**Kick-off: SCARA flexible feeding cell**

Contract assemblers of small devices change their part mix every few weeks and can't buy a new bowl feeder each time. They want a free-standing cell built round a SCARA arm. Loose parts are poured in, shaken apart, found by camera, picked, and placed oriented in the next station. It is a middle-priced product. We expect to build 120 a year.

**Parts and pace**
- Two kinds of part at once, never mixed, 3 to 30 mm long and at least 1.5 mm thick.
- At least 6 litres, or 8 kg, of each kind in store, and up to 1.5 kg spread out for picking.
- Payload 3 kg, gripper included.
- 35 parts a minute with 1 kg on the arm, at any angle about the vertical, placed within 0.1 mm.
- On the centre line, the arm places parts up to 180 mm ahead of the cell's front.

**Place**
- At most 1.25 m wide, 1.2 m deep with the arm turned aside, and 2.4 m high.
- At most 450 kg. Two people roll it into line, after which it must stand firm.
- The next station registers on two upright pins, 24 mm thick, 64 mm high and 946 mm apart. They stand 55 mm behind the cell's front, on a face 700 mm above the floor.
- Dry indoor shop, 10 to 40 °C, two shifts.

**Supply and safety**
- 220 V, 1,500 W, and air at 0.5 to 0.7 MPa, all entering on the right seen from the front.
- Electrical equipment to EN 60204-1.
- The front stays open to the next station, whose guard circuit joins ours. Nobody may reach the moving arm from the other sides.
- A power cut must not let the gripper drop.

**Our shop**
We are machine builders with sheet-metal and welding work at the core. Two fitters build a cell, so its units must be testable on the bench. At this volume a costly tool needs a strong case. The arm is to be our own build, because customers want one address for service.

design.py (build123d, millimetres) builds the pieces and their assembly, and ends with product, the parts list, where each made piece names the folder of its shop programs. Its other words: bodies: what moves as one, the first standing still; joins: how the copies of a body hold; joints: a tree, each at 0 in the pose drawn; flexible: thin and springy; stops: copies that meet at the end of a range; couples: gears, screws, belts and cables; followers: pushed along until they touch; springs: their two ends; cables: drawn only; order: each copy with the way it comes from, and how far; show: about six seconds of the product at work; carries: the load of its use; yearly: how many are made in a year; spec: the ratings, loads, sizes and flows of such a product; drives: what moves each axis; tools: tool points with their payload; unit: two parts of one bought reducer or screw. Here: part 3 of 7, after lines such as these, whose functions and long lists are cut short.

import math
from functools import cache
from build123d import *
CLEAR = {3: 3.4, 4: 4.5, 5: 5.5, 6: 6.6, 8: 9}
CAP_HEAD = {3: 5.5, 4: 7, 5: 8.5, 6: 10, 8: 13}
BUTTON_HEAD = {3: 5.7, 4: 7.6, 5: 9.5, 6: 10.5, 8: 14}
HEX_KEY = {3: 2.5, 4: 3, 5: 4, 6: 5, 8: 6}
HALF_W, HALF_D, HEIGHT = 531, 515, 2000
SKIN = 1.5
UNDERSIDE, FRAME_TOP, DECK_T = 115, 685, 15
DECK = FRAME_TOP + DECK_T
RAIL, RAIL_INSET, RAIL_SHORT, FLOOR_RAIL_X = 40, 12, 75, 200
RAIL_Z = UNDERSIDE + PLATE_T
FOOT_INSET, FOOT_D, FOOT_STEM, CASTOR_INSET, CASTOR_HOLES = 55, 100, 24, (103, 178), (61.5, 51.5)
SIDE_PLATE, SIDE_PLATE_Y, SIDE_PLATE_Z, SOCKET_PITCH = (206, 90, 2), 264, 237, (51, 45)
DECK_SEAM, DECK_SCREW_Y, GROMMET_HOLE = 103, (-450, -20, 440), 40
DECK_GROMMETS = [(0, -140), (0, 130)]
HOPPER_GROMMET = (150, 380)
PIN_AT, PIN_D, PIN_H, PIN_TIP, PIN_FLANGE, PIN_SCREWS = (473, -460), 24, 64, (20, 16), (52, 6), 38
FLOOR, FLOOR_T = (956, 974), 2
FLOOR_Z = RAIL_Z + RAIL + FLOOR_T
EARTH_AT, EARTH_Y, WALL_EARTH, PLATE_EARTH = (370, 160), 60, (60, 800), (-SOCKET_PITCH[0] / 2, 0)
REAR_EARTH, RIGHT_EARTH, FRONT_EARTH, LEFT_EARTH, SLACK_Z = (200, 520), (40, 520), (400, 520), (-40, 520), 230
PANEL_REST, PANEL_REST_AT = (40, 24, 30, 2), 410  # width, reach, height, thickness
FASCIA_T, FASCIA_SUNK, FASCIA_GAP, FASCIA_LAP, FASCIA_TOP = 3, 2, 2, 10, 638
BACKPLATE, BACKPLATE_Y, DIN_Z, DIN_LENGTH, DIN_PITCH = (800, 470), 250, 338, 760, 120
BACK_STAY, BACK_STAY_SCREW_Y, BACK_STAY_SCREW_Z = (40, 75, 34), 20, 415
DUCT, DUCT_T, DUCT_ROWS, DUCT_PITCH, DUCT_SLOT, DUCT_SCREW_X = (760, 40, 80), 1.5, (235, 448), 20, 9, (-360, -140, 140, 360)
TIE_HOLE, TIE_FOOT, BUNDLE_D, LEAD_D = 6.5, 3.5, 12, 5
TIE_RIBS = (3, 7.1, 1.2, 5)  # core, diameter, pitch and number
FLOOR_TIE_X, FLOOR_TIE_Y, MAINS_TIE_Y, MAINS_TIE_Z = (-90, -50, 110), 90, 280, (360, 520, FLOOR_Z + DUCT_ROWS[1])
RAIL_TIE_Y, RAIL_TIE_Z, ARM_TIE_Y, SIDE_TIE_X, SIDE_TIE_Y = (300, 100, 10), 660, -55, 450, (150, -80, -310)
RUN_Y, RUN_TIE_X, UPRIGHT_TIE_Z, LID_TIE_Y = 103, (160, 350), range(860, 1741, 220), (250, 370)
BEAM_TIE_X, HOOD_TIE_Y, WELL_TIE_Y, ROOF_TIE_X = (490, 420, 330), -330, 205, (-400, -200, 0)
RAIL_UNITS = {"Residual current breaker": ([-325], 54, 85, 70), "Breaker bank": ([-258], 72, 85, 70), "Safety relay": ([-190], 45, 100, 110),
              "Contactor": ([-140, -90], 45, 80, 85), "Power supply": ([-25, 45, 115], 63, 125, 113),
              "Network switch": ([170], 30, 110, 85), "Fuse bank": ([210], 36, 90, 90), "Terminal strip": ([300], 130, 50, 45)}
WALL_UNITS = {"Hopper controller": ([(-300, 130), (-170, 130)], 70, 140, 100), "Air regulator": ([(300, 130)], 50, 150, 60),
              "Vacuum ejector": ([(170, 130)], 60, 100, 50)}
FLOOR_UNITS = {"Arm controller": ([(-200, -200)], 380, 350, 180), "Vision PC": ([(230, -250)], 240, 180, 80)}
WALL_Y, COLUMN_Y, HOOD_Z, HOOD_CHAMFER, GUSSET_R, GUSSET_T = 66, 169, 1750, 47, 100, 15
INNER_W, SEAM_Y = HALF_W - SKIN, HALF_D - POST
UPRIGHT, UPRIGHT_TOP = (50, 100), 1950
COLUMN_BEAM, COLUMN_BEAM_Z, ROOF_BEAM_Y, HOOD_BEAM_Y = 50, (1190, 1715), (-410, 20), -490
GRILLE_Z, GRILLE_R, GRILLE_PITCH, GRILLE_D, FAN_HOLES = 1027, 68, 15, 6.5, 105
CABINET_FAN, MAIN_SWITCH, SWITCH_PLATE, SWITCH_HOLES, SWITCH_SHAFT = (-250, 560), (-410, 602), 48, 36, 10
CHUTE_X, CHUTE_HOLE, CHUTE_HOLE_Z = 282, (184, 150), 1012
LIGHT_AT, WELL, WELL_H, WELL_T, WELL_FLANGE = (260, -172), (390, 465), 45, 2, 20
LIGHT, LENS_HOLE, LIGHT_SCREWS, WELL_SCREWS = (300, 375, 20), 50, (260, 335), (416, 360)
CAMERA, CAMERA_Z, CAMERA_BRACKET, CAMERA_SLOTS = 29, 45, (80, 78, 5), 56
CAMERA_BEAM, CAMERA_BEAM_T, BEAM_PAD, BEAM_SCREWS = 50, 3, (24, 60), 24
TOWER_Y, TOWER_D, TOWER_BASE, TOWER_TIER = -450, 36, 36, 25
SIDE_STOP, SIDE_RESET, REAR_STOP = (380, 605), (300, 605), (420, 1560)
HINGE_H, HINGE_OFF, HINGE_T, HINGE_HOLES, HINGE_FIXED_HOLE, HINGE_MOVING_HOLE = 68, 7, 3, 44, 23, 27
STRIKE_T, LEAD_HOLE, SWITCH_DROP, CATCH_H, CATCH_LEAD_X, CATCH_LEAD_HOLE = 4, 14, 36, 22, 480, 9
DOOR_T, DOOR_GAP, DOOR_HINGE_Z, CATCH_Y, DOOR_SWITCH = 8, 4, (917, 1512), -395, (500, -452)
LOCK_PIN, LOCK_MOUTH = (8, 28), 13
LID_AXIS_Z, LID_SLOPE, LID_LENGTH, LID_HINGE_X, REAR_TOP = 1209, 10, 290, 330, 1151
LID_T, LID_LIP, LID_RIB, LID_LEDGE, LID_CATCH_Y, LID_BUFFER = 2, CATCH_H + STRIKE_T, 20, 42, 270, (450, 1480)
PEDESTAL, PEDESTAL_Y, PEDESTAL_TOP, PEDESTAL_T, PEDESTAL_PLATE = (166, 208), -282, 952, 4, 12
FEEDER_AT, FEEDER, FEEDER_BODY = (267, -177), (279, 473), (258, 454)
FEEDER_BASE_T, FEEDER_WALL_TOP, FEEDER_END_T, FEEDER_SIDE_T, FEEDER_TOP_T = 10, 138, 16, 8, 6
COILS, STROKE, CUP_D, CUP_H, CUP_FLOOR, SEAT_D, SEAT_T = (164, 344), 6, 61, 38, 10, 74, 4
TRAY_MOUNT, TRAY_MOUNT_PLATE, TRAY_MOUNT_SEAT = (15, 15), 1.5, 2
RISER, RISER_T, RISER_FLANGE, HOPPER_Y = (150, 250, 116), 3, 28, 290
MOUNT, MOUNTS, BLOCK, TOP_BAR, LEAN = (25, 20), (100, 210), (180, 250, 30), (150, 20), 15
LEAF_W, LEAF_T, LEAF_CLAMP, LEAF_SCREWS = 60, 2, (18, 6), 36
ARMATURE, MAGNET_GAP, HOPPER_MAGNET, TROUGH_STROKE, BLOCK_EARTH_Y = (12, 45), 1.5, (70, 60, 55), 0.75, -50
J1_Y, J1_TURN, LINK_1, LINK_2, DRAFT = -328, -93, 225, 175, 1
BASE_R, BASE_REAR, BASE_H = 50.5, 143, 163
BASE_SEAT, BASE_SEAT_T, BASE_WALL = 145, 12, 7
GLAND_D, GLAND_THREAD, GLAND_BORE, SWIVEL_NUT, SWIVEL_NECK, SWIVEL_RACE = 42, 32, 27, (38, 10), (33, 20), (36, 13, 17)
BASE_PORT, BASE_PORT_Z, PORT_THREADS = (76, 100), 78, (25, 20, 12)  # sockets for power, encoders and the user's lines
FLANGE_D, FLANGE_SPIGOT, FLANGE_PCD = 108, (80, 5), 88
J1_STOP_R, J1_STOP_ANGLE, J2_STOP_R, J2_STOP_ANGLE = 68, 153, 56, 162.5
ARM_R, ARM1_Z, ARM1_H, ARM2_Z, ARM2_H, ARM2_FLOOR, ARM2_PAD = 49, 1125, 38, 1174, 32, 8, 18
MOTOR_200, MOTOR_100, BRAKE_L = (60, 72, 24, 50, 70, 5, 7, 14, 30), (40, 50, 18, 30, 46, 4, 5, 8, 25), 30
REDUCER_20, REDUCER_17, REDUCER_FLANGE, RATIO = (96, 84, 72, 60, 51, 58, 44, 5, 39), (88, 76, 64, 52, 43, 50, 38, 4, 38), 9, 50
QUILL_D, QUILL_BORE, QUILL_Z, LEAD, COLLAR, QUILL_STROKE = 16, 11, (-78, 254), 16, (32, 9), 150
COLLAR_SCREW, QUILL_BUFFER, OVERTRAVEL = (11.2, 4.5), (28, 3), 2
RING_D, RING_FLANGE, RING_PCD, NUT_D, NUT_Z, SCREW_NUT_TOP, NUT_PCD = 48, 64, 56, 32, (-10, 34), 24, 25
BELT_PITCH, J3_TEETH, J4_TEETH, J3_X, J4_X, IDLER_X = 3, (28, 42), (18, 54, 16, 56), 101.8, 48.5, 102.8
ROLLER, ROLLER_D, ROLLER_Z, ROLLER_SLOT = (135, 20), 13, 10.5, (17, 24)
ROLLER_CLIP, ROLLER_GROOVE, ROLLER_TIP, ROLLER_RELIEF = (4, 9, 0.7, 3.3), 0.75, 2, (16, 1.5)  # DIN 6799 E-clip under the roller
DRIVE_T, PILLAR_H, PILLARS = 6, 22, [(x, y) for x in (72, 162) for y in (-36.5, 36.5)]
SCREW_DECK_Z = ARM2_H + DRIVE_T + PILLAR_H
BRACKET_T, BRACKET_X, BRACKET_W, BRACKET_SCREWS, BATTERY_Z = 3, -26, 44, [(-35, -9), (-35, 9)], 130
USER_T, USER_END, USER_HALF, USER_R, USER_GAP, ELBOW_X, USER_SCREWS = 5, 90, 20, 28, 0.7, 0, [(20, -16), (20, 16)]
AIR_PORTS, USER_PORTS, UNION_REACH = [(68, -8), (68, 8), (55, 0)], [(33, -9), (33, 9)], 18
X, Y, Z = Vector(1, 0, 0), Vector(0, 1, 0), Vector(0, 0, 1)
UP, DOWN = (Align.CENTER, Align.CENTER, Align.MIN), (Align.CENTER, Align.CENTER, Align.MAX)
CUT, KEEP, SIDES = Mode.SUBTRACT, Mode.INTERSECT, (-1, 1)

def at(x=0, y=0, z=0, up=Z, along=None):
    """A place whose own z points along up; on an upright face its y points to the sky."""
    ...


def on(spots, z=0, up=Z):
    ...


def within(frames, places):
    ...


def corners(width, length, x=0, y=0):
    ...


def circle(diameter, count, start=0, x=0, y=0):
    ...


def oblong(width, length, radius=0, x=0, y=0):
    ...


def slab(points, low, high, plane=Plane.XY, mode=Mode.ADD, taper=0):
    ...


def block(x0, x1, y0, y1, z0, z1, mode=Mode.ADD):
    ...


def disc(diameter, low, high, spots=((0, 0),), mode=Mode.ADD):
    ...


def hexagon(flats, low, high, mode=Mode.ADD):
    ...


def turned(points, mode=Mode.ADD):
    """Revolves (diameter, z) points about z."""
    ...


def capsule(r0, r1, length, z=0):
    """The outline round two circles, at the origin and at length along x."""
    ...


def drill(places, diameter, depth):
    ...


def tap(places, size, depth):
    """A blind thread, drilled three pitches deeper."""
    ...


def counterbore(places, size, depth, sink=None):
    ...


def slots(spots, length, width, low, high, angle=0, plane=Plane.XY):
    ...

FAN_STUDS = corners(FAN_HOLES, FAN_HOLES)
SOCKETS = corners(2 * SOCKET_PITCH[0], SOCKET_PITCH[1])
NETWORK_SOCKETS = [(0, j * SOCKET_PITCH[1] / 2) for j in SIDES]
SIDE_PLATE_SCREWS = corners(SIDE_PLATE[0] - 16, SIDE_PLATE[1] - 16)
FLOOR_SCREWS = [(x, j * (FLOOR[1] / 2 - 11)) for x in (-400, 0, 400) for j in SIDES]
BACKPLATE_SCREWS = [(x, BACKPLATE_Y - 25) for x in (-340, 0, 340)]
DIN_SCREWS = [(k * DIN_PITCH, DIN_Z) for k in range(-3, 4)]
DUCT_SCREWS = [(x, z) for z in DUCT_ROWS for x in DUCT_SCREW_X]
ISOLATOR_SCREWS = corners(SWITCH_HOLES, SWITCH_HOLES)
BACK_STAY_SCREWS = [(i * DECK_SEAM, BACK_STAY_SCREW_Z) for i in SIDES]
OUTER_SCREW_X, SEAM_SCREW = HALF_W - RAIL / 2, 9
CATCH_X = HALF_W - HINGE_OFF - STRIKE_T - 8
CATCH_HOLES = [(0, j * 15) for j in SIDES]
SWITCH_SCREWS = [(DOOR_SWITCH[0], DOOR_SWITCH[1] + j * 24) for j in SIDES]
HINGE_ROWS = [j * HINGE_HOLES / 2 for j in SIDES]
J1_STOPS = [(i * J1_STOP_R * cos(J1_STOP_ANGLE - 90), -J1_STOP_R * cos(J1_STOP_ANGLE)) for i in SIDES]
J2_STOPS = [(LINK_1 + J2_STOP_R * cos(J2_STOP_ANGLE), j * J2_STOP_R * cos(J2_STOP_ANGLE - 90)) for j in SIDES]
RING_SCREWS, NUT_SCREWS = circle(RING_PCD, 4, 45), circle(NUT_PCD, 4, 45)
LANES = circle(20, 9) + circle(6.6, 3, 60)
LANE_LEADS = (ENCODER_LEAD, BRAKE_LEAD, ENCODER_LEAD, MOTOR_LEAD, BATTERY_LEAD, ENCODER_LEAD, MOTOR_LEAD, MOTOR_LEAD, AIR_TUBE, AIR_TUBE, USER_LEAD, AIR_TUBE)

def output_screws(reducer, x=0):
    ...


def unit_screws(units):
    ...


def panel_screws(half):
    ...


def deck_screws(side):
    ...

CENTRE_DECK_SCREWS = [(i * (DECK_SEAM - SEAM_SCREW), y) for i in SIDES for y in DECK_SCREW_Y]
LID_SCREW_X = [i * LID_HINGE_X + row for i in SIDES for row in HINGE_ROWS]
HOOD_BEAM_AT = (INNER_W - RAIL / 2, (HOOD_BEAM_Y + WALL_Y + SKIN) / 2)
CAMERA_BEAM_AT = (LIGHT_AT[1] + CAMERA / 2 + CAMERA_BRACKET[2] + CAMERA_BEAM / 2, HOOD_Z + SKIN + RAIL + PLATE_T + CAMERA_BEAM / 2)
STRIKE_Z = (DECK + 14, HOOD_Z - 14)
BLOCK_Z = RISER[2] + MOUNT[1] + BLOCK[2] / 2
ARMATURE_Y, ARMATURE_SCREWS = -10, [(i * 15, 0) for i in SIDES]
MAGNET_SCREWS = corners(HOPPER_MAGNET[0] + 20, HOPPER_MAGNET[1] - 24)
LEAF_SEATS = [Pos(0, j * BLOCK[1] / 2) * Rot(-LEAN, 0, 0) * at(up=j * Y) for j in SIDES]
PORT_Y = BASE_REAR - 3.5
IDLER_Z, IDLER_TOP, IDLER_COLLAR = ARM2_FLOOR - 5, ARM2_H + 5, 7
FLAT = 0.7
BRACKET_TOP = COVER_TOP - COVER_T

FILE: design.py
@cache
def make_circular_spline(reducer):
    """The reducer's fixed part, from its mounting face: circular spline, housing and outer race."""
    flange, pcd, body, pilot, pitch, output, _, size, length = reducer
    race = length - 9
    with BuildPart() as housing:
        turned([(pitch + 0.2, -3), (pilot - 1, -3), (pilot - 0.02, -2.5), (pilot - 0.02, 0), (flange, 0), (flange, REDUCER_FLANGE), (body, REDUCER_FLANGE),
                (body, length - 3), (output + 0.1, length - 3), (output + 0.1, race + 4), (output + 8.1, race), (output + 0.1, race - 4), (output + 0.1, 7), (pitch + 0.2, 7)])
        counterbore(on(circle(pcd, 6), REDUCER_FLANGE), size, REDUCER_FLANGE)
    return housing.part


@cache
def make_flexspline(reducer):
    pitch, floor = reducer[4], reducer[8] - 14
    with BuildPart() as cup:
        turned([(pitch, -2), (pitch, floor), (10, floor), (10, floor - 3), (26, floor - 3), (30, floor - 1), (pitch - 1.6, floor - 1), (pitch - 1.6, -2)])
    return cup.part


@cache
def make_output_ring(reducer):
    """Inner race of the crossed roller bearing, with its row of rollers."""
    output, _, size, length = reducer[5:]
    race, d = length - 9, output - 0.02
    with BuildPart() as ring:
        turned([(0, length - 14), (d, length - 14), (d, race - 4), (d + 8, race), (d, race + 4), (d, length - 0.5), (d - 1, length), (0, length)])
        drill(on(output_screws(reducer), length), size, 11)
    return ring.part


SHAFT_END = 7


def flatted_bore(diameter, low, high):
    with BuildSketch(Plane.XY.offset(low)) as bore:
        Circle(diameter / 2)
        with Locations((diameter - FLAT + 0.01, 0)):
            Rectangle(diameter, diameter, mode=CUT)
    extrude(bore.sketch, amount=high - low, mode=CUT)


@cache
def make_wave_generator(reducer, shaft):
    with BuildPart() as generator:
        disc(reducer[4] - 1.7, -2, 6)
        disc(shaft + 10, -10, SHAFT_END + 3)
        flatted_bore(shaft, -10, SHAFT_END)
        disc(CLEAR[3 if shaft < 10 else 5], SHAFT_END, SHAFT_END + 3, mode=CUT)
    return generator.part


@cache
def make_o_ring(bore):
    with BuildPart() as ring:
        Torus(bore / 2 + 0.75, 0.75)
    return ring.part


def make_quill():
    with BuildPart() as quill:
        turned([(QUILL_BORE, QUILL_Z[0]), (QUILL_D - 1, QUILL_Z[0]), (QUILL_D, QUILL_Z[0] + 0.5), (QUILL_D, QUILL_Z[1] - 0.5), (QUILL_D - 1, QUILL_Z[1]), (QUILL_BORE, QUILL_Z[1])])
        disc(2.4, *QUILL_Z, circle(QUILL_D, 2, 90), CUT)  # spline tracks
    return quill.part


@cache
def make_nut_ring():
    """Flanged outer ring of a rotary nut, from its mounting face."""
    d, bore = RING_D - 0.02, NUT_D + 0.1
    with BuildPart() as ring:
        turned([(bore, -8), (d - 1, -8), (d, -7.5), (d, 0), (RING_FLANGE, 0), (RING_FLANGE, 6), (d, 6), (d, 13), (d - 2, 14), (bore, 14), (bore, 10.05),
                (bore + 8, 10.05), (bore + 8, -4.05), (bore, -4.05)])
        counterbore(on(RING_SCREWS, 6), 3, 6, 3.2)
    return ring.part


@cache
def make_rotary_nut(splined):
    low, high = NUT_Z[0], NUT_Z[1] if splined else SCREW_NUT_TOP
    with BuildPart() as nut:
        disc(NUT_D, low, high)
        disc(NUT_D + 8, -4, 10)
        disc(19.98, low - 2, low)
        disc(QUILL_D + 0.04, low - 2, high, mode=CUT)
        if splined:
            disc(2.36, low, high, circle(QUILL_D, 2, 90))
        drill(on(NUT_SCREWS, low, -Z), 3, 8)
    return nut.part


@cache
def make_collar():
    d, h = COLLAR
    with BuildPart() as collar:
        turned([(QUILL_D, 0), (d - 1, 0), (d, 0.5), (d, h - 0.5), (d - 1, h), (QUILL_D, h)])
        block(0, d, -0.75, 0.75, 0, h, CUT)
        drill([at(COLLAR_SCREW[0], d, h / 2, Y)], 7.4, d - COLLAR_SCREW[1])
        drill([at(COLLAR_SCREW[0], d, h / 2, Y)], 4.3, d)
        drill([at(COLLAR_SCREW[0], 0, h / 2, Y)], 4, d)
    return collar.part


def tip_radius(teeth):
    return teeth * BELT_PITCH / (2 * math.pi) - 0.38


def toothed(teeth, belt, flanges=2):
    """A flanged HTD 3M wheel, belt + 2 high."""
    r = tip_radius(teeth)
    with BuildSketch(Plane.XY.offset(0.8)) as wheel:
        Circle(r)
        with PolarLocations(r - 0.3, teeth):
            Circle(0.9, mode=CUT)
    extrude(wheel.sketch, amount=belt + 1.2)
    for low in (0, belt + 1.2)[:flanges]:
        disc(2 * r + 3.4, low, low + 0.8)


@cache
def make_motor_pulley(teeth, belt):
    with BuildPart() as pulley:
        toothed(teeth, belt)
        disc(17, belt + 2, belt + 10)
        disc(MOTOR_100[7], 0, belt + 10, mode=CUT)
        drill([at(8.5, 0, belt + 6, X)], 3, 6)
    return pulley.part


@cache
def make_nut_pulley(teeth):
    """The belt slides on from the side that has no flange; its small pulley guides it."""
    with BuildPart() as pulley:
        toothed(teeth, 9, flanges=1)
        disc(20, 0, 11, mode=CUT)
        drill(on(NUT_SCREWS, 11), CLEAR[3], 11)
    return pulley.part


@cache
def make_idler_pulley(teeth, belt, hub):
    with BuildPart() as pulley:
        toothed(teeth, belt)
        disc(9.5, belt + 2, belt + 2 + hub)
        flatted_bore(8, 0, belt + 2 + hub)
    return pulley.part


def dented(r0, r1, length, roller, radius):
    """The outline round two wheels, with a roller pressed into its +y side."""
    roller, far, s = Vector(roller), Vector(length, 0), (r0 - r1) / length
    below = Vector(s, -math.sqrt(1 - s * s))
    first, second = ((roller - hub).normalized().rotate(Axis.Z, turn * math.degrees(math.acos((r + radius) / (roller - hub).length)))
                     for hub, r, turn in ((Vector(), r0, 1), (far, r1, -1)))
    with BuildSketch() as sketch:
        with BuildLine():
            ThreePointArc(first * r0, (-r0, 0), below * r0)
            Line(below * r0, far + below * r1)
            ThreePointArc(far + below * r1, (length + r1, 0), far + second * r1)
            Line(far + second * r1, roller - second * radius)
            ThreePointArc(*[roller - way * radius for way in (second, (first + second).normalized(), first)])
            Line(roller - first * radius, first * r0)
        make_face()
    return sketch.sketch


@cache
def make_belt(small, large, centres, width, roller=None):
    """The belt's back, without its teeth"""
    with BuildPart() as belt:
        for back, mode in ((1.2, Mode.ADD), (0, CUT)):
            wheels = (tip_radius(small) + back, tip_radius(large) + back, centres)
            extrude(dented(*wheels, roller, ROLLER_D / 2 + 1.2 - back) if roller else capsule(*wheels), amount=width, mode=mode)
    return belt.part


@cache
def make_ring(bore, outside, width):
    """A washer, a buffer ring or a winding."""
    with BuildPart() as ring:
        disc(outside, 0, width)
        disc(bore, 0, width, mode=CUT)
    return ring.part


def make_roller_clip():
    """A DIN 6799 E-clip, open toward x."""
    groove, outside, t, mouth = ROLLER_CLIP
    with BuildPart() as clip:
        add(make_ring(groove, outside, t))
        block(0, outside, -mouth / 2, mouth / 2, 0, t, CUT)
    return clip.part


@cache
def make_inner_ring():
    """Of a 686 bearing, with its raceway."""
    with BuildPart() as ring:
        turned([(6, 0), (8.2, 0), (8.2, 2), (7.5, 2), (7.5, 3), (8.2, 3), (8.2, 5), (6, 5)])
    return ring.part


@cache
def make_outer_ring():
    """With the balls and both shields."""
    with BuildPart() as ring:
        turned([(11, 0), (ROLLER_D, 0), (ROLLER_D, 5), (11, 5), (11, 4.7), (8.3, 4.7), (8.3, 2.95), (7.6, 2.95), (7.6, 2.05), (8.3, 2.05), (8.3, 0.3), (11, 0.3)])
    return ring.part


def relief_insert(lanes, low, high):
    disc(GLAND_BORE, low, high)
    for lane, d in zip(lanes, LANE_LEADS):
        disc(d + 0.1, low, high, [lane], CUT)


def make_conduit_gland():
    with BuildPart() as gland:
        disc(GLAND_THREAD, -9, 0)
        hexagon(46, 0, 8)
        turned([(0, 8), (GLAND_D, 8), (GLAND_D, 23), (GLAND_D - 3, 26), (0, 26)])
        disc(GLAND_BORE, -9, 26, mode=CUT)
        relief_insert([lane[::-1] for lane in LANES], 8, 18)
    return gland.part


def swivel_neck(play=0, mode=Mode.ADD):
    """The neck and the ball race on which the elbow turns."""
    race, low, high = SWIVEL_RACE
    disc(SWIVEL_NECK[0] + 2 * play, SWIVEL_NUT[1], SWIVEL_NECK[1] + play, mode=mode)
    disc(race + 2 * play, low - play, high + play, mode=mode)


def make_conduit_swivel():
    """The elbow's fixed half, on the J2 axis."""
    with BuildPart() as swivel:
        disc(GLAND_THREAD, -USER_T + 0.5, 0)
        hexagon(SWIVEL_NUT[0], 0, SWIVEL_NUT[1])
        swivel_neck()
        disc(GLAND_BORE, -USER_T, SWIVEL_NECK[1], mode=CUT)
        relief_insert(LANES, 0, SWIVEL_NUT[1])
    return swivel.part


ELBOW_RISE, ELBOW_RUN, ELBOW_COLLAR = 30, 42, (42, 12, 19)


def make_conduit_elbow():
    """Leans 45 degrees toward -x. The conduit keeps it pointing at the base while the second link turns under it."""
    knee = at(0, 0, ELBOW_RISE, (Z - X).normalized())
    with BuildPart() as elbow:
        disc(SWIVEL_NUT[0] - 2, SWIVEL_NUT[1] + 0.5, ELBOW_COLLAR[1])
        disc(*ELBOW_COLLAR)
        disc(GLAND_D - 1, ELBOW_COLLAR[2], ELBOW_RISE)
        with Locations(knee):
            Sphere(21)
            Cylinder(20, ELBOW_RUN - 16, align=UP)
        with Locations(knee * Pos(0, 0, ELBOW_RUN - 18)):
            Cylinder(22, 18, align=UP)
        swivel_neck(0.05, CUT)
        disc(GLAND_BORE + 2, 0, ELBOW_RISE, mode=CUT)
        with Locations(knee):
            Sphere(16, mode=CUT)
            Cylinder(GLAND_BORE / 2 + 1, ELBOW_RUN, align=UP, mode=CUT)
    return elbow.part


# ---------------------------------------------------------------- Other bought parts

@cache
def make_screw(standard, d, length):
    with BuildPart() as screw:
        shank = [(d, -length + 0.12 * d), (0.76 * d, -length), (0, -length)]
        if standard == "ISO4762":
            turned([(0, d), (0.9 * CAP_HEAD[d], d), (CAP_HEAD[d], 0.9 * d), (CAP_HEAD[d], 0), (d, 0)] + shank)
            hexagon(HEX_KEY[d], 0.45 * d, d, CUT)
        elif standard == "ISO7380":
            head = BUTTON_HEAD[d]
            turned([(0, 0.55 * d), (0.42 * head, 0.55 * d), (0.9 * head, 0.22 * d), (head, 0.08 * d), (head, 0), (d, 0)] + shank)
            hexagon(0.62 * d, 0.15 * d, 0.55 * d, CUT)
        elif standard == "ISO10642":
            turned([(0, 0), (2.24 * d, 0), (d, -0.62 * d)] + shank)
            hexagon(0.62 * d, -0.44 * d, 0, CUT)
        elif standard == "TAPPING":
            turned([(0, 0.83 * d), (1.27 * d, 0.83 * d), (1.9 * d, 0.48 * d), (1.9 * d, 0), (d, 0), (d, 0.8 * d - length), (0.2 * d, -length), (0, -length)])
            for w, l in ((0.2 * d, d), (d, 0.2 * d)):
                slab(oblong(w, l, 0.2), 0.35 * d, d, mode=CUT)
        elif standard == "ISO4017":
            turned([(0, 0), (d, 0)] + shank)
            hexagon(CAP_HEAD[d], 0, 2 * d / 3)
        else:
            turned([(0, 0), (d, 0)] + shank)
            hexagon(d / 2, -0.4 * length, 0, CUT)
    return screw.part


@cache
def make_nut(thread, flats, height):
    with BuildPart() as nut:
        hexagon(flats, 0, height)
        disc(thread, 0, height, mode=CUT)
    return nut.part


@cache
def make_pin(diameter, length):
    """A dowel, a clinch stud or a disc magnet."""
    with BuildPart() as pin:
        disc(diameter, 0, length)
        chamfer(pin.edges().filter_by(GeomType.CIRCLE), 0.3)
    return pin.part


@cache
def make_standoff(thread, flats, height, stud):
    with BuildPart() as standoff:
        hexagon(flats, 0, height)
        disc(thread, -stud, 0)
        drill([at(0, 0, height)], thread, min(height - 0.6, 12))
    return standoff.part


@cache
def make_flanged_sleeve(bore, outside, length, flange, flange_t):
    """A bush or a grommet, from the underside of its flange."""
    with BuildPart() as sleeve:
        turned([(bore, -length), (outside - 0.6, -length), (outside, 0.5 - length), (outside, 0), (flange, 0), (flange, flange_t), (bore, flange_t)])
    return sleeve.part


@cache
def make_levelling_foot():
    with BuildPart() as foot:
        turned([(0, 0), (FOOT_D - 2, 0), (FOOT_D, 1), (FOOT_D, 9), (FOOT_D - 6, 12), (42, 23), (29, 32), (29, 42), (FOOT_STEM, 44), (FOOT_STEM, 140), (0, 140)])
        for i in SIDES:
            block(i * 13.5, i * 15, -10, 10, 33, 43, CUT)  # spanner flats
    return foot.part


CASTOR_WHEEL, CASTOR_AXLE = 75, (-20, 0, -60)


@cache
def make_castor_plate():
    with BuildPart() as plate:
        slab(oblong(77, 67, 7), -2.5, 0)
        turned([(0, -2.5), (52, -2.5), (52, -9), (12, -9), (12, -20), (18, -20), (14, -22.5), (0, -22.5)])  # ball race and king pin
        drill(on(corners(*CASTOR_HOLES)), 8.4, 2.5)
    return plate.part


@cache
def make_castor_fork():
    x, _, z = CASTOR_AXLE
    with BuildPart() as fork:
        disc(56, -20, -9)
        for j in SIDES:
            slab([(22, -16), (x + 12, z - 12, 9), (x - 14, z - 12, 9), (x - 18, -16)], j * 18 - 1.5, j * 18 + 1.5, Plane.XZ)
        block(x - 18, 0, -19.5, 19.5, -20, -16)
        slab([(24, -16), (38, -44), (58, -34), (66, -40), (64, -43), (57, -38), (36, -49), (22, -20)], -13, 13, Plane.XZ)  # brake pedal
        with Locations(at(x, 0, z, Y)):
            Cylinder(4, 44)
        disc(12.1, -20, -9, mode=CUT)
    return fork.part


@cache
def make_castor_wheel():
    d = CASTOR_WHEEL
    with BuildPart() as wheel:
        turned([(8.1, -16.4), (20, -16.4), (20, -15), (d, -15, 6), (d, 15, 6), (20, 15), (20, 16.4), (8.1, 16.4)])
    return wheel.part


KNUCKLE_D, KNUCKLE_H = 12, 40

@cache
def make_hinge_fixed_leaf():
    """About z; the leaf lies on a wall at +y and reaches toward -x."""
    with BuildPart() as leaf:
        block(-34, 0, HINGE_OFF - HINGE_T, HINGE_OFF, -HINGE_H / 2, HINGE_H / 2)
        disc(KNUCKLE_D, -HINGE_H / 2, HINGE_H / 2)
        disc(KNUCKLE_D + 0.6, -KNUCKLE_H / 2 - 0.1, KNUCKLE_H / 2 + 0.1, mode=CUT)
        disc(5, -HINGE_H / 2, HINGE_H / 2)
        drill([at(-HINGE_FIXED_HOLE, HINGE_OFF, z, Y) for z in HINGE_ROWS], CLEAR[5], HINGE_T)
    return leaf.part


@cache
def make_hinge_moving_leaf():
    with BuildPart() as leaf:
        block(-HINGE_OFF - HINGE_T, -HINGE_OFF, -40, -HINGE_OFF + 0.5, -HINGE_H / 2, HINGE_H / 2)
        block(-HINGE_OFF - HINGE_T, 0, -HINGE_OFF + 0.5, -3, -KNUCKLE_H / 2, KNUCKLE_H / 2)
        disc(KNUCKLE_D, -KNUCKLE_H / 2, KNUCKLE_H / 2)
        disc(5.1, -KNUCKLE_H / 2, KNUCKLE_H / 2, mode=CUT)
        drill([at(-HINGE_OFF, -HINGE_MOVING_HOLE, z, X) for z in HINGE_ROWS], 5, HINGE_T)
    return leaf.part


@cache
def make_door_catch():
    with BuildPart() as catch:
        slab(oblong(16, 40, 2), 0, 4)
        block(-8, 8, -10, 10, 4, CATCH_H)
        drill(on(CATCH_HOLES, 4), CLEAR[4], 4)
    return catch.part


@cache
def make_door_switch():
    """From its foot; the locking head points along x and takes the door's pin."""
    with BuildPart() as switch:
        slab(oblong(30, 60, 5), 0, 3)
        slab(oblong(28, 26, 6, -5), 3, 27)
        slab(oblong(46, 34, 9, -10), 27, 45)
        with Locations(at(13, 0, SWITCH_DROP, X)):
            Cylinder(8.5, 2, align=UP)
        drill([at(15, 0, SWITCH_DROP, X)], LOCK_MOUTH, LOCK_PIN[1] - 6)
        drill(on([(0, y - DOOR_SWITCH[1]) for _, y in SWITCH_SCREWS], 3), CLEAR[4], 3)
    return switch.part


@cache
def make_fan():
    with BuildPart() as fan:
        slab(oblong(120, 120, 6), 0, 25)
        disc(116, 0, 25, mode=CUT)
        disc(42, 2, 25)
        block(-59, 59, -2, 2, 22, 25)
        for k in range(7):
            with Locations(Rot(0, 0, 360 * k / 7) * Pos(36, 0, 11) * Rot(30, 0, 0)):
                Box(38, 24, 1.5)
        drill(on(FAN_STUDS, 25), CLEAR[4], 25)
    return fan.part


@cache
def make_top_light():
    w, d, t = LIGHT
    with BuildPart() as light:
        slab(oblong(w, d, 4), -t, 0)
        drill([at()], LENS_HOLE, t)
        drill(on(corners(*LIGHT_SCREWS)), 4, 10)
    return light.part


@cache
def make_camera():
    with BuildPart() as camera:
        slab(oblong(CAMERA, CAMERA, 2), 0, 42)
        drill([at(up=-Z)], 25.4, 4.5)  # C-mount, 1 inch x 32
        drill([at(i * 10, CAMERA / 2, 21, Y) for i in SIDES], 3, 6)
    return camera.part


@cache
def make_lens():
    with BuildPart() as lens:
        turned([(0, 4), (25.4, 4), (25.4, 0), (28, 0), (28, -55), (22, -55), (20, -52), (0, -52)])
    return lens.part


def make_tower_base():
    with BuildPart() as base:
        turned([(10, -14), (22, -14), (22, 0), (TOWER_D + 8, 0), (TOWER_D + 8, 12), (TOWER_D, 16), (TOWER_D, TOWER_BASE), (10, TOWER_BASE)])
    return base.part


@cache
def make_tower_tier():
    with BuildPart() as tier:
        turned([(0, 0), (TOWER_D, 0), (TOWER_D, TOWER_TIER - 1), (TOWER_D - 2, TOWER_TIER), (0, TOWER_TIER)])
    return tier.part


def make_tower_cap():
    with BuildPart() as cap:
        turned([(0, 0), (TOWER_D, 0), (TOWER_D, 11, 4), (0, 11)])
    return cap.part


def make_main_switch_handle():
    """Four screws go through its plate and the bracket into the block, so that neither can turn."""
    with BuildPart() as handle:
        disc(SWITCH_SHAFT, -12, 0)
        slab(oblong(SWITCH_PLATE, SWITCH_PLATE, 4), 0, 8)
        disc(36, 8, 14)
        slab(oblong(9, 42, 3), 14, 30)
        drill(on(ISOLATOR_SCREWS, 8), CLEAR[4], 8)
    return handle.part


def make_main_switch_block():
    with BuildPart() as contacts:
        slab(oblong(46, 52, 3), 0, 58)
        disc(SWITCH_SHAFT, 0, 12, mode=CUT)
        disc(4, 0, 12, ISOLATOR_SCREWS, CUT)
    return contacts.part


@cache
def make_lock_pin():
    """The lock's bolt falls into its neck."""
    d, reach = LOCK_PIN
    with BuildPart() as pin:
        turned([(0, 0), (22, 0), (22, -6, 1), (d, -6), (d, 11 - reach), (d - 3, 11 - reach), (d - 3, 5 - reach), (d, 5 - reach), (d, 2 - reach), (d - 4, -reach), (0, -reach)])
        drill([at()], 4, 5.2)
    return pin.part


def make_reset_button():
    with BuildPart() as button:
        turned([(0, -45), (20, -45), (20, -12), (22, -12), (22, 0), (29, 0), (29, 9), (22, 9), (22, 11), (0, 11)])
    return button.part


@cache
def make_stop_button():
    with BuildPart() as button:
        turned([(0, -45), (20, -45), (20, -12), (22, -12), (22, 0), (30, 0), (30, 12), (22, 12), (22, 20), (40, 20), (40, 30, 6), (0, 32)])
    return button.part


@cache
def make_panel_socket(size):
    """A threaded body behind a round flange."""
    with BuildPart() as socket:
        disc(size, -22, 0)
        disc(1.35 * size, 0, 1.5)
        disc(0.75 * size, -10, 1.5, mode=CUT)
    return socket.part


@cache
def make_network_socket():
    with BuildPart() as socket:
        disc(20, -22, 0)
        slab(oblong(24, 28, 3), 0, 1.5)
        slab(oblong(12, 11), -10, 1.5, mode=CUT)
        drill(on(corners(18, 22), 1.5), 3, 1.5)
    return socket.part


PLUG_OUTLET = (21, 24)


@cache
def make_arm_socket(size):
    """A threaded socket with its angled plug, whose cable leaves toward -y."""
    with BuildPart() as socket:
        disc(size, -14, 0)
        hexagon(size + 3, 0, 5)
        turned([(0, 5), (size + 2, 5), (size + 2, 31, 4), (0, 31)])
        drill([at(0, 0, -14, -Z)], size - 4, 2)
        with Locations(at(0, 0, PLUG_OUTLET[0], -Y)):
            Cylinder(size / 3, PLUG_OUTLET[1], align=UP)
    return socket.part


@cache
def make_threaded_fitting(thread, reach, flats, height):
    """A small socket or a button that screws into a plate."""
    with BuildPart() as fitting:
        disc(thread, -reach, 0)
        hexagon(flats, 0, 0.4 * height)
        disc(flats - 1, 0.4 * height, height)
    return fitting.part


@cache
def make_air_union():
    """A bulkhead union M12 x 1, with a push-in collet for 4 mm tube at each end."""
    with BuildPart() as union:
        turned([(0, -UNION_REACH), (9, -UNION_REACH), (9, -14), (12, -14), (12, 10), (9, 10), (9, 12), (0, 12)])
        hexagon(14, 0, 5)
        drill([at(z=12), at(0, 0, -UNION_REACH, -Z)], 4.1, 12)
        disc(3, -UNION_REACH, 12, mode=CUT)
    return union.part


@cache
def make_cable_entry(lanes):
    """A split rubber plug that seals round each cable, from the underside of its flange."""
    with BuildPart() as entry:
        turned([(0, -DECK_T), (GROMMET_HOLE - 1, -DECK_T), (GROMMET_HOLE, 0.5 - DECK_T), (GROMMET_HOLE, 0), (GROMMET_HOLE + 6, 0), (GROMMET_HOLE + 6, 2), (0, 2)])
        for x, y, d in lanes:
            disc(d + 0.1, -DECK_T, 2, [(x, y)], CUT)
    return entry.part


@cache
def make_lid_buffer():
    """The open lid stands upright against it."""
    h = 2 * HINGE_OFF - LID_T
    with BuildPart() as buffer:
        turned([(CLEAR[4], 0), (20, 0), (17, h, 1.5), (9, h), (9, 5), (CLEAR[4], 5)])
    return buffer.part


def make_wiring_duct():
    """Slotted on both sides; a bead along each edge holds the cover."""
    (length, w, h), t = DUCT, DUCT_T
    half = [(w / 2, 0), (w / 2, h - 3), (w / 2 + 0.6, h - 3), (w / 2, h), (w / 2 - t, h), (w / 2 - t, t)]
    with BuildPart() as duct:
        slab(half + [(-y, z) for y, z in half[::-1]], -length / 2, length / 2, Plane.YZ)
        with Locations((0, 0, 4)):
            with GridLocations(DUCT_PITCH, 0, length // DUCT_PITCH, 1):
                Box(DUCT_SLOT, 2 * w, h, align=UP, mode=CUT)
        drill(on([(x, 0) for x in DUCT_SCREW_X], t), CLEAR[4], t)
    return duct.part


def make_duct_cover():
    (length, w, h), t = DUCT, DUCT_T
    half = [(w / 2 + 0.7, h), (w / 2 + 0.7, h - 3), (w / 2, h - 3), (w / 2 + 0.7, h - 5), (w / 2 + 2, h - 5), (w / 2 + 2, h + t)]
    with BuildPart() as cover:
        slab(half + [(-y, z) for y, z in half[::-1]], -length / 2, length / 2, Plane.YZ)
    return cover.part


def make_cable_tie(bore):
    """Drawn round cables that run along x. The thin ribs of its fir-tree foot are wider than the hole: they bend going in, and bite."""
    core, rib, pitch, count = TIE_RIBS
    ribs = [corner for k in range(count, 0, -1) for corner in ((core, -k * pitch), (rib, 0.4 - k * pitch), (rib, 0.8 - k * pitch), (core, 0.8 - k * pitch))]
    with BuildPart() as tie:
        turned([(0, -count * pitch), *ribs, (core, 0), (12, 0), (12, 1.2), (core, 1.2), (core, TIE_FOOT - 0.5), (0, TIE_FOOT - 0.5)])
        with Locations(at(0, 0, TIE_FOOT + bore / 2, X)):
            Cylinder(bore / 2 + 1.2, 4.8)
            Cylinder(bore / 2, 4.8, mode=CUT)
    return tie.part


def make_din_rail():
    with BuildPart() as rail:
        half = [(17.5, 6.5), (13.5, 6.5), (13.5, 0)]
        slab(half + [(-u, z) for u, z in half[::-1]] + [(-17.5, 7.5), (-12.5, 7.5), (-12.5, 1), (12.5, 1), (12.5, 7.5), (17.5, 7.5)], -DIN_LENGTH / 2, DIN_LENGTH / 2, Plane.YZ)
        drill(on([(x, 0) for x, _ in DIN_SCREWS], 1), CLEAR[5], 1)
    return rail.part


@cache
def make_rail_unit(name):
    _, w, h, d = RAIL_UNITS[name]
    with BuildPart() as unit:
        block(-w / 2, w / 2, -h / 2, h / 2, 3, 0.75 * d)
        block(-w / 2, w / 2, -0.3 * h, 0.3 * h, 0.75 * d, d)
        block(-w / 2, w / 2, -17.5, 17.5, 6.5, 7.5, CUT)
        block(-w / 2, w / 2, -15.5, 15.5, 3, 6.5, CUT)
    return unit.part


@cache
def make_cased_unit(name):
    _, w, length, h = {**WALL_UNITS, **FLOOR_UNITS}[name]
    with BuildPart() as unit:
        slab(oblong(w + 26, length, 3), 0, 2)
        slab(oblong(w, length, 3), 2, h)
        drill(on(corners(w + 14, length - 30), 2), CLEAR[4], 2)
    return unit.part


@cache
def make_rubber_mount():
    d, h = MOUNT
    with BuildPart() as mount:
        disc(d, 0, h)
        disc(6, h, h + 10)
        disc(6, 0, 9, mode=CUT)
    return mount.part


@cache
def make_tray_mount_foot():
    """The lower plate of a buffer mount, with its stud."""
    with BuildPart() as foot:
        disc(TRAY_MOUNT[0] - 0.6, 0, TRAY_MOUNT_PLATE)
        turned([(0, -10), (3, -10), (4, -9.5), (4, 0), (0, 0)])
    return foot.part


@cache
def make_tray_mount_rubber():
    """Bends when the coils rock the tray, while each rod stays upright in its guides."""
    d, h = TRAY_MOUNT
    with BuildPart() as rubber:
        disc(d, TRAY_MOUNT_PLATE, h - TRAY_MOUNT_PLATE)
        disc(6.2, h - 5, h, mode=CUT)
    return rubber.part


@cache
def make_tray_mount_head():
    """The upper plate, with its closed bush."""
    d, h = TRAY_MOUNT
    with BuildPart() as head:
        disc(d - 0.6, h - TRAY_MOUNT_PLATE, h)
        disc(6.2, h - 5, h)
        drill([at(z=h)], 4, 4)
    return head.part


def make_armature():
    t, h = ARMATURE
    with BuildPart() as armature:
        block(-LEAF_W / 2, LEAF_W / 2, -t / 2, t / 2, -h, 0)
        tap(on(ARMATURE_SCREWS), 6, 14)
    return armature.part


@cache
def make_earth_lug():
    """The barrel lies along x."""
    with BuildPart() as lug:
        disc(10, 0, 1)
        block(0, 18, -2.5, 2.5, 0, 1)
        with Locations(at(8, 0, 2.8, X)):
            Cylinder(2.6, 10, align=UP)
        disc(5.3, 0, 1, mode=CUT)
    return lug.part


def make_hopper_magnet():
    w, d, h = HOPPER_MAGNET
    with BuildPart() as magnet:
        block(-w / 2 - 20, w / 2 + 20, -d / 2, d / 2, 0, 4)
        block(-w / 2, w / 2, -d / 2, d / 2, 4, h - 5)
        slab(oblong(w - 24, d - 20, 5), h - 5, h)
        slots(MAGNET_SCREWS, CLEAR[6] + 4, CLEAR[6], 0, 4, 90)  # to set the air gap
    return magnet.part


# ---------------------------------------------------------------- Where each copy stands

FRONT, REAR, RIGHT, LEFT = at(0, -HALF_D, 0, -Y), at(0, HALF_D, 0, Y), at(HALF_W, 0, 0, X), at(-HALF_W, 0, 0, -X)
PANEL_SPOTS = [(side, u, z) for side, half in ((FRONT, HALF_W), (REAR, HALF_W), (RIGHT, HALF_D), (LEFT, HALF_D)) for u, z in panel_screws(half)]
QUARTERS = [(-1, -1, X), (1, -1, Y), (1, 1, -X), (-1, 1, -Y)]
CASTORS = [at(i * (HALF_W - CASTOR_INSET[0]), j * (HALF_D - CASTOR_INSET[1]), UNDERSIDE) for i in SIDES for j in SIDES]
FORKS = [castor * Rot(0, 0, 90) for castor in CASTORS]
FEET = corners(2 * (HALF_W - FOOT_INSET), 2 * (HALF_D - FOOT_INSET))
TOP_RAIL_Z, LOW_RAIL_Z = FRAME_TOP - RAIL / 2, RAIL_Z + RAIL / 2
CABINET_FLOOR, BACK = at(z=FLOOR_Z), at(0, BACKPLATE_Y, FLOOR_Z, -Y)
REAR_FASCIA, RIGHT_FASCIA, LEFT_FASCIA = (side * Pos(0, 0, -FASCIA_SUNK) for side in (REAR, RIGHT, LEFT))
SOCKET_PLATE = RIGHT_FASCIA * Pos(SIDE_PLATE_Y, SIDE_PLATE_Z)
ISOLATOR = REAR_FASCIA * Pos(*MAIN_SWITCH)
WALL = at(0, WALL_Y, 0, -Y)
FANS = [WALL * at(0, GRILLE_Z, 0, -Z), REAR_FASCIA * at(*CABINET_FAN, 0, -Z)]
FAN_SEATS = [fan * Pos(0, 0, t) for fan, t in zip(FANS, (SKIN, FASCIA_T))]
WELLS = [at(i * LIGHT_AT[0], LIGHT_AT[1], HOOD_Z + SKIN + WELL_H) for i in SIDES]
BEAM_PADS = [at(i * HOOD_BEAM_AT[0], CAMERA_BEAM_AT[0], HOOD_Z + SKIN + RAIL) for i in SIDES]
CAMERA_SEATS = [at(i * LIGHT_AT[0], CAMERA_BEAM_AT[0] - CAMERA_BEAM / 2, CAMERA_BEAM_AT[1], -Y) for i in SIDES]
DOOR_HINGES = [at(i * HALF_W, WALL_Y - HINGE_OFF, z, i * Z, i * X) for i in SIDES for z in DOOR_HINGE_Z]
LID_HINGES = [at(i * LID_HINGE_X, COLUMN_Y + HINGE_OFF, LID_AXIS_Z, X, Z) for i in SIDES]
LID = at(0, COLUMN_Y + HINGE_OFF, LID_AXIS_Z) * Rot(-LID_SLOPE, 0, 0) * Pos(0, 0, -HINGE_OFF)
LID_CATCH, LID_TARGET = LID * at(0, LID_CATCH_Y, -LID_LIP, Z, Y), LID * Pos(0, LID_CATCH_Y)
LID_BUFFERS = [at(i * LID_BUFFER[0], COLUMN_Y, LID_BUFFER[1], Y) for i in SIDES]
REAR_CAP = at(0, HALF_D, REAR_TOP, Z, -X)
HATCHES = [at(i * LIGHT_AT[0], LIGHT_AT[1], HEIGHT) for i in SIDES]
BACK_STAYS = [at(i * DECK_SEAM, BACKPLATE_Y + FLOOR_T, FRAME_TOP - RAIL) for i in SIDES]
CATCHES = [at(i * CATCH_X, CATCH_Y, z, up) for z, up in ((DECK, Z), (HOOD_Z, -Z)) for i in SIDES]
STRIKES = [at(i * (HALF_W - HINGE_OFF), CATCH_Y, z, i * X) for i in SIDES for z in STRIKE_Z]
SWITCHES = [at(i * DOOR_SWITCH[0], DOOR_SWITCH[1], HOOD_Z, -Z, i * X) for i in SIDES]
DOOR_MAGNETS = [at(i * (HALF_W - HINGE_OFF), DOOR_SWITCH[1], HOOD_Z - SWITCH_DROP, i * X) for i in SIDES]
DOOR_SEATS = within(DOOR_HINGES, [at(DOOR_T - HINGE_OFF, -HINGE_MOVING_HOLE, z, X) for z in HINGE_ROWS])
LID_SEATS = within([LID], on([(x, HINGE_MOVING_HOLE) for x in LID_SCREW_X], LID_T))
PINS = [at(i * PIN_AT[0], PIN_AT[1], DECK) for i in SIDES]
TOWER = at(0, TOWER_Y, HEIGHT)
STOPS, RESET = [at(REAR_STOP[0], COLUMN_Y, REAR_STOP[1], Y), LEFT_FASCIA * Pos(*SIDE_STOP)], LEFT_FASCIA * Pos(*SIDE_RESET)
FEEDERS = [at(i * FEEDER_AT[0], FEEDER_AT[1], DECK) for i in SIDES]
HOPPERS = [at(i * CHUTE_X, HOPPER_Y, DECK) for i in SIDES]
LEAVES = [Pos(0, 0, BLOCK_Z) * seat for seat in LEAF_SEATS]
FEEDER_TOP = FEEDER_WALL_TOP + FEEDER_TOP_T
MAGNET_Z = FEEDER_BASE_T + CUP_FLOOR - 1
BASE = at(0, J1_Y, PEDESTAL_TOP)
PORT = BASE * at(0, PORT_Y, BASE_PORT_Z, Y)
ARM1 = at(0, J1_Y, ARM1_Z) * Rot(0, 0, J1_TURN)
ARM2 = ARM1 * Pos(LINK_1, 0, ARM2_Z - ARM1_Z)
J1_MOTOR, J1_GEAR = BASE * Pos(0, 0, BASE_SEAT - FLANGE_SPIGOT[1]), BASE * Pos(0, 0, BASE_H)
J2_MOTOR, J2_GEAR = ARM2 * at(0, 0, ARM2_PAD, -Z), ARM2 * at(up=-Z)
J1_STOP_SEATS = within([BASE], on(J1_STOPS, BASE_H)) + [ARM1 * at(J1_STOP_R, up=-Z)]
J2_STOP_SEATS = within([ARM1], on(J2_STOPS, ARM1_H)) + [ARM2 * at(J2_STOP_R, up=-Z)]
J3_MOTOR, J4_MOTOR = ARM2 * at(J3_X, 0, SCREW_DECK_Z + 2 * DRIVE_T, -Z, Y), ARM2 * at(J4_X, 0, ARM2_H + 2 * DRIVE_T, -Z, -X)
SMALL_MOTORS = [J2_MOTOR, J3_MOTOR, J4_MOTOR]
# J3's power socket faces the free room in front of the motor, and its encoder's socket the rear
POWER_PLUGS = [motor * at(0, MOTOR_100[0] / 2 + 7, 8 - MOTOR_100[1], Y, X) for motor in SMALL_MOTORS]
J3_TAIL = J3_MOTOR * Rot(0, 0, 180)
SPLINE, SCREW = ARM2 * at(LINK_2, up=-Z), ARM2 * at(LINK_2, 0, SCREW_DECK_Z + DRIVE_T)
NUT_PULLEYS = [nut * at(0, 0, NUT_Z[0], -Z) for nut in (SPLINE, SCREW)]
J3_PULLEY, J4_PULLEY = J3_MOTOR * at(0, 0, 27, -Z), J4_MOTOR * at(0, 0, 22, -Z)
IDLER_BEARINGS = [ARM2 * Pos(IDLER_X, 0, z) for z in (IDLER_Z, ARM2_H)]
TENSIONER = ARM2 * Pos(*ROLLER, ROLLER_Z)
MOTOR_PLATES = [ARM2 * Pos(J3_X, 0, SCREW_DECK_Z + DRIVE_T), ARM2 * Pos(J4_X, 0, ARM2_H + DRIVE_T)]
BATTERY = ARM2 * at(BRACKET_X + BRACKET_T, 0, BATTERY_Z, X)
STUD_EARTHS = [BACK * Pos(*EARTH_AT) * Rot(0, 0, 90), *[side * at(*spot, -SKIN, -Z, -Y) for side, spot in (
    (REAR, REAR_EARTH), (RIGHT, RIGHT_EARTH), (FRONT, FRONT_EARTH), (LEFT, LEFT_EARTH), (WALL, WALL_EARTH))],
    SOCKET_PLATE * at(*PLATE_EARTH, 0, -Z, -X)]
SCREW_EARTHS = [at(DECK_SEAM, EARTH_Y, FRAME_TOP - RAIL, -Z), *[hopper * at(0, BLOCK_EARTH_Y, BLOCK_Z + BLOCK[2] / 2, Z, -i * X) for hopper, i in zip(HOPPERS, SIDES)]]
EARTHS = STUD_EARTHS + SCREW_EARTHS
COLLAR_Z = (-NUT_Z[1] - OVERTRAVEL - QUILL_BUFFER[1] - COLLAR[1], QUILL_Z[1] - COLLAR[1])
COLLARS = [ARM2 * Pos(LINK_2, 0, z) * Rot(0, 0, 180) for z in COLLAR_Z]
USER_TOP = BRACKET_TOP + USER_T
USER = ARM2 * Pos(0, 0, USER_TOP)

# Each cable tie, with the copy that it is pushed into
HALVES = [(-1, 1, "Left"), (1, 2, "Right")]
BUNDLE_TIES = [
    *[("Cabinet floor-1", at(x, FLOOR_TIE_Y, FLOOR_Z, Z, Y)) for x in FLOOR_TIE_X],
    *[("Backplate-1", at(BACKPLATE[0] / 2, MAINS_TIE_Y, z, X, way)) for z, way in zip(MAINS_TIE_Z, (Z, Z, Y))],
    *[(f"Deck rail-{n}", at(i * (DECK_SEAM + RAIL / 2), y, RAIL_TIE_Z, i * X, Y)) for i, n, _ in HALVES for y in RAIL_TIE_Y],
    *[("Deck rail-2", at(DECK_SEAM - RAIL / 2, y, RAIL_TIE_Z, -X, Y)) for y in RAIL_TIE_Y[1:]],
    *[(f"Deck rail-{n}", at(i * DECK_SEAM, ARM_TIE_Y, FRAME_TOP - RAIL, -Z, Y)) for i, n, _ in HALVES],
    *[(f"{hand} deck-1", at(i * SIDE_TIE_X, y, FRAME_TOP, -Z, Y)) for i, _, hand in HALVES for y in SIDE_TIE_Y],
    *[(f"{hand} deck-1", at(i * x, RUN_Y, DECK)) for i, _, hand in HALVES for x in RUN_TIE_X],
    *[(f"{hand} upright-1", at(i * (INNER_W - UPRIGHT[0]), RUN_Y, z, -i * X, Z)) for i, _, hand in HALVES for z in UPRIGHT_TIE_Z],
]
LEAD_TIES = [
    *[("Centre deck-1", at(0, y, DECK, Z, Y)) for y in LID_TIE_Y],
    *[("Camera beam-1", at(i * x, CAMERA_BEAM_AT[0], CAMERA_BEAM_AT[1] + CAMERA_BEAM / 2, Z, way)) for i in SIDES for x, way in zip(BEAM_TIE_X, (Y, X, X))],
    *[(f"{hand} hood beam-1", at(i * HOOD_BEAM_AT[0], HOOD_TIE_Y, HOOD_Z + SKIN + RAIL, Z, Y)) for i, _, hand in HALVES],
    *[(f"Light well-{n}", well * at(0, WELL_TIE_Y, 0, Z, Y)) for n, well in enumerate(WELLS, 1)],
    *[(f"Roof beam-{n}", at(x, ROOF_BEAM_Y[n - 1], HEIGHT - SKIN - RAIL, -Z, way)) for x, n, way in zip(ROOF_TIE_X, (2, 2, 1), (X, X, Y))],
]


def in_feeders(spots=((0, 0),), z=0, up=Z):
    return within(FEEDERS, on(spots, z, up))


def in_coils(z, spots=((0, 0),), up=Z):
    return in_feeders([(x + u, y + v) for x, y in corners(*COILS) for u, v in spots], z, up)


def in_hoppers(spots=((0, 0),), z=0, up=Z):
    return within(HOPPERS, on(spots, z, up))


def both_sides(spots):
    return [(i * x, y) for i in SIDES for x, y in spots]


def on_rail(name):
    return within([BACK], on([(x, DIN_Z) for x in RAIL_UNITS[name][0]]))


PLACES = {
    "Corner post": [at(i * HALF_W, j * HALF_D, RAIL_Z, Z, way) for i, j, way in QUARTERS],
    "Corner plate": [at(i * HALF_W, j * HALF_D, UNDERSIDE if i == j else RAIL_Z, i * j * Z, -i * X) for i, j, _ in QUARTERS],
    "Top rail": [at(0, j * (HALF_D - RAIL / 2), TOP_RAIL_Z, X) for j in SIDES],
    "Top side rail": [at(i * OUTER_SCREW_X, 0, TOP_RAIL_Z, Y) for i in SIDES],
    "Deck rail": [at(i * DECK_SEAM, 0, TOP_RAIL_Z, Y) for i in SIDES],
    "Bottom rail": [at(0, j * (HALF_D - RAIL_INSET - RAIL / 2), LOW_RAIL_Z, -j * X) for j in SIDES],
    "Bottom side rail": [at(i * (HALF_W - RAIL_INSET - RAIL / 2), 0, LOW_RAIL_Z, Y) for i in SIDES],
    "Floor rail": [at(i * FLOOR_RAIL_X, 0, LOW_RAIL_Z, Y) for i in SIDES],
    "Panel tab": [side * at(u, z, -SKIN, Z, X if u < 0 else -X) for side, u, z in PANEL_SPOTS],
    "Switch bracket": [REAR_FASCIA],
    "Stop bracket": [LEFT_FASCIA],
    "Inlet bracket": [RIGHT_FASCIA],
    "Front panel": [FRONT],
    "Rear panel": [REAR],
    "Right panel": [RIGHT],
    "Left panel": [LEFT],
    "Panel rest": within([FRONT, REAR, RIGHT, LEFT], [at(i * PANEL_REST_AT, RAIL_Z + RAIL, -SKIN) for i in SIDES]),
    "Panel screw": [side * at(u, z) for side, u, z in PANEL_SPOTS],
    "Side plate": [SOCKET_PLATE],
    "Side plate screw": within([SOCKET_PLATE], on(SIDE_PLATE_SCREWS, SIDE_PLATE[2])),
    "Panel socket": within([SOCKET_PLATE], on(SOCKETS[1:2], SIDE_PLATE[2])),
    "Signal socket": within([SOCKET_PLATE], on(SOCKETS[2:3], SIDE_PLATE[2])),
    "Guard socket": within([SOCKET_PLATE], on(SOCKETS[3:], SIDE_PLATE[2])),
    "Air inlet": within([SOCKET_PLATE], on(SOCKETS[:1], SIDE_PLATE[2])),
    "Network socket": within([SOCKET_PLATE], on(NETWORK_SOCKETS, SIDE_PLATE[2])),
    "Socket nut": within([SOCKET_PLATE], on(SOCKETS[:2] + NETWORK_SOCKETS, 0, -Z)),
    "Small socket nut": within([SOCKET_PLATE], on(SOCKETS[2:], 0, -Z)),
    "Levelling foot": on(FEET),
    "Foot nut": on(FEET, UNDERSIDE, -Z),
    "Castor plate": CASTORS,
    "Castor fork": FORKS,
    "Castor wheel": within(FORKS, [at(*CASTOR_AXLE, Y)]),
    "Castor screw": within(CASTORS, on(corners(*CASTOR_HOLES), -2.5, -Z)),
    "Cabinet floor": [CABINET_FLOOR],
    "Floor screw": on(FLOOR_SCREWS, FLOOR_Z),
    "Backplate": [BACK],
    "Backplate screw": on(BACKPLATE_SCREWS, FLOOR_Z + FLOOR_T),
    "Backplate stay": BACK_STAYS,
    "Stay plate screw": within([BACK], on(BACK_STAY_SCREWS, -2 * FLOOR_T, -Z)),
    "Stay rail screw": within(BACK_STAYS, [at(0, BACK_STAY_SCREW_Y, -FLOOR_T, -Z)]),
    "DIN rail": [BACK * Pos(0, DIN_Z)],
    "DIN rail screw": within([BACK], on(DIN_SCREWS, 1)),
    "Wiring duct": within([BACK], [at(0, z) for z in DUCT_ROWS]),
    "Duct screw": within([BACK], on(DUCT_SCREWS, DUCT_T)),
    "Duct cover": within([BACK], [at(0, z) for z in DUCT_ROWS]),
    "Bundle tie": [place for _, place in BUNDLE_TIES],
    "Lead tie": [place for _, place in LEAD_TIES],
    "Main switch handle": [ISOLATOR],
    "Main switch block": [ISOLATOR * at(0, 0, -FASCIA_T, -Z)],
    "Main switch screw": within([ISOLATOR], on(ISOLATOR_SCREWS, 8)),
    "Residual current breaker": on_rail("Residual current breaker"),
    "Breaker bank": on_rail("Breaker bank"),
    "Safety relay": on_rail("Safety relay"),
    "Contactor": on_rail("Contactor"),
    "Power supply": on_rail("Power supply"),
    "Network switch": on_rail("Network switch"),
    "Fuse bank": on_rail("Fuse bank"),
    "Terminal strip": on_rail("Terminal strip"),
    "Hopper controller": within([BACK], on(WALL_UNITS["Hopper controller"][0])),
    "Air regulator": within([BACK], on(WALL_UNITS["Air regulator"][0])),
    "Vacuum ejector": within([BACK], on(WALL_UNITS["Vacuum ejector"][0])),
    "Arm controller": on(FLOOR_UNITS["Arm controller"][0], FLOOR_Z),
    "Vision PC": on(FLOOR_UNITS["Vision PC"][0], FLOOR_Z),
    "Wall unit screw": within([BACK], on(unit_screws(WALL_UNITS), 2)),
    "Floor unit screw": on(unit_screws(FLOOR_UNITS), FLOOR_Z + 2),
    "Earth lug": EARTHS,
    "Earth washer": within(EARTHS, [at(z=1)]),
    "Earth screw": within(SCREW_EARTHS, [at(z=1.6)]),
    "Earth stud": [face * Pos(0, 0, -t) for face, t in zip(STUD_EARTHS, (FLOOR_T, *5 * [SKIN], SIDE_PLATE[2]))],
    "Earth nut": within(STUD_EARTHS, [at(z=1.6)]),
    "Left deck": [at(z=DECK)],
    "Right deck": [at(z=DECK)],
    "Centre deck": [at(z=DECK)],
    "Deck screw": on(deck_screws(-1) + deck_screws(1) + CENTRE_DECK_SCREWS, DECK),

    "Deck grommet": on(both_sides([HOPPER_GROMMET]), DECK),
    "Riser grommet": on(DECK_GROMMETS[:1], DECK),
    "Column grommet": on(DECK_GROMMETS[1:], DECK),
    "Catch lead grommet": on(both_sides([(CATCH_LEAD_X, CATCH_Y)]), DECK),
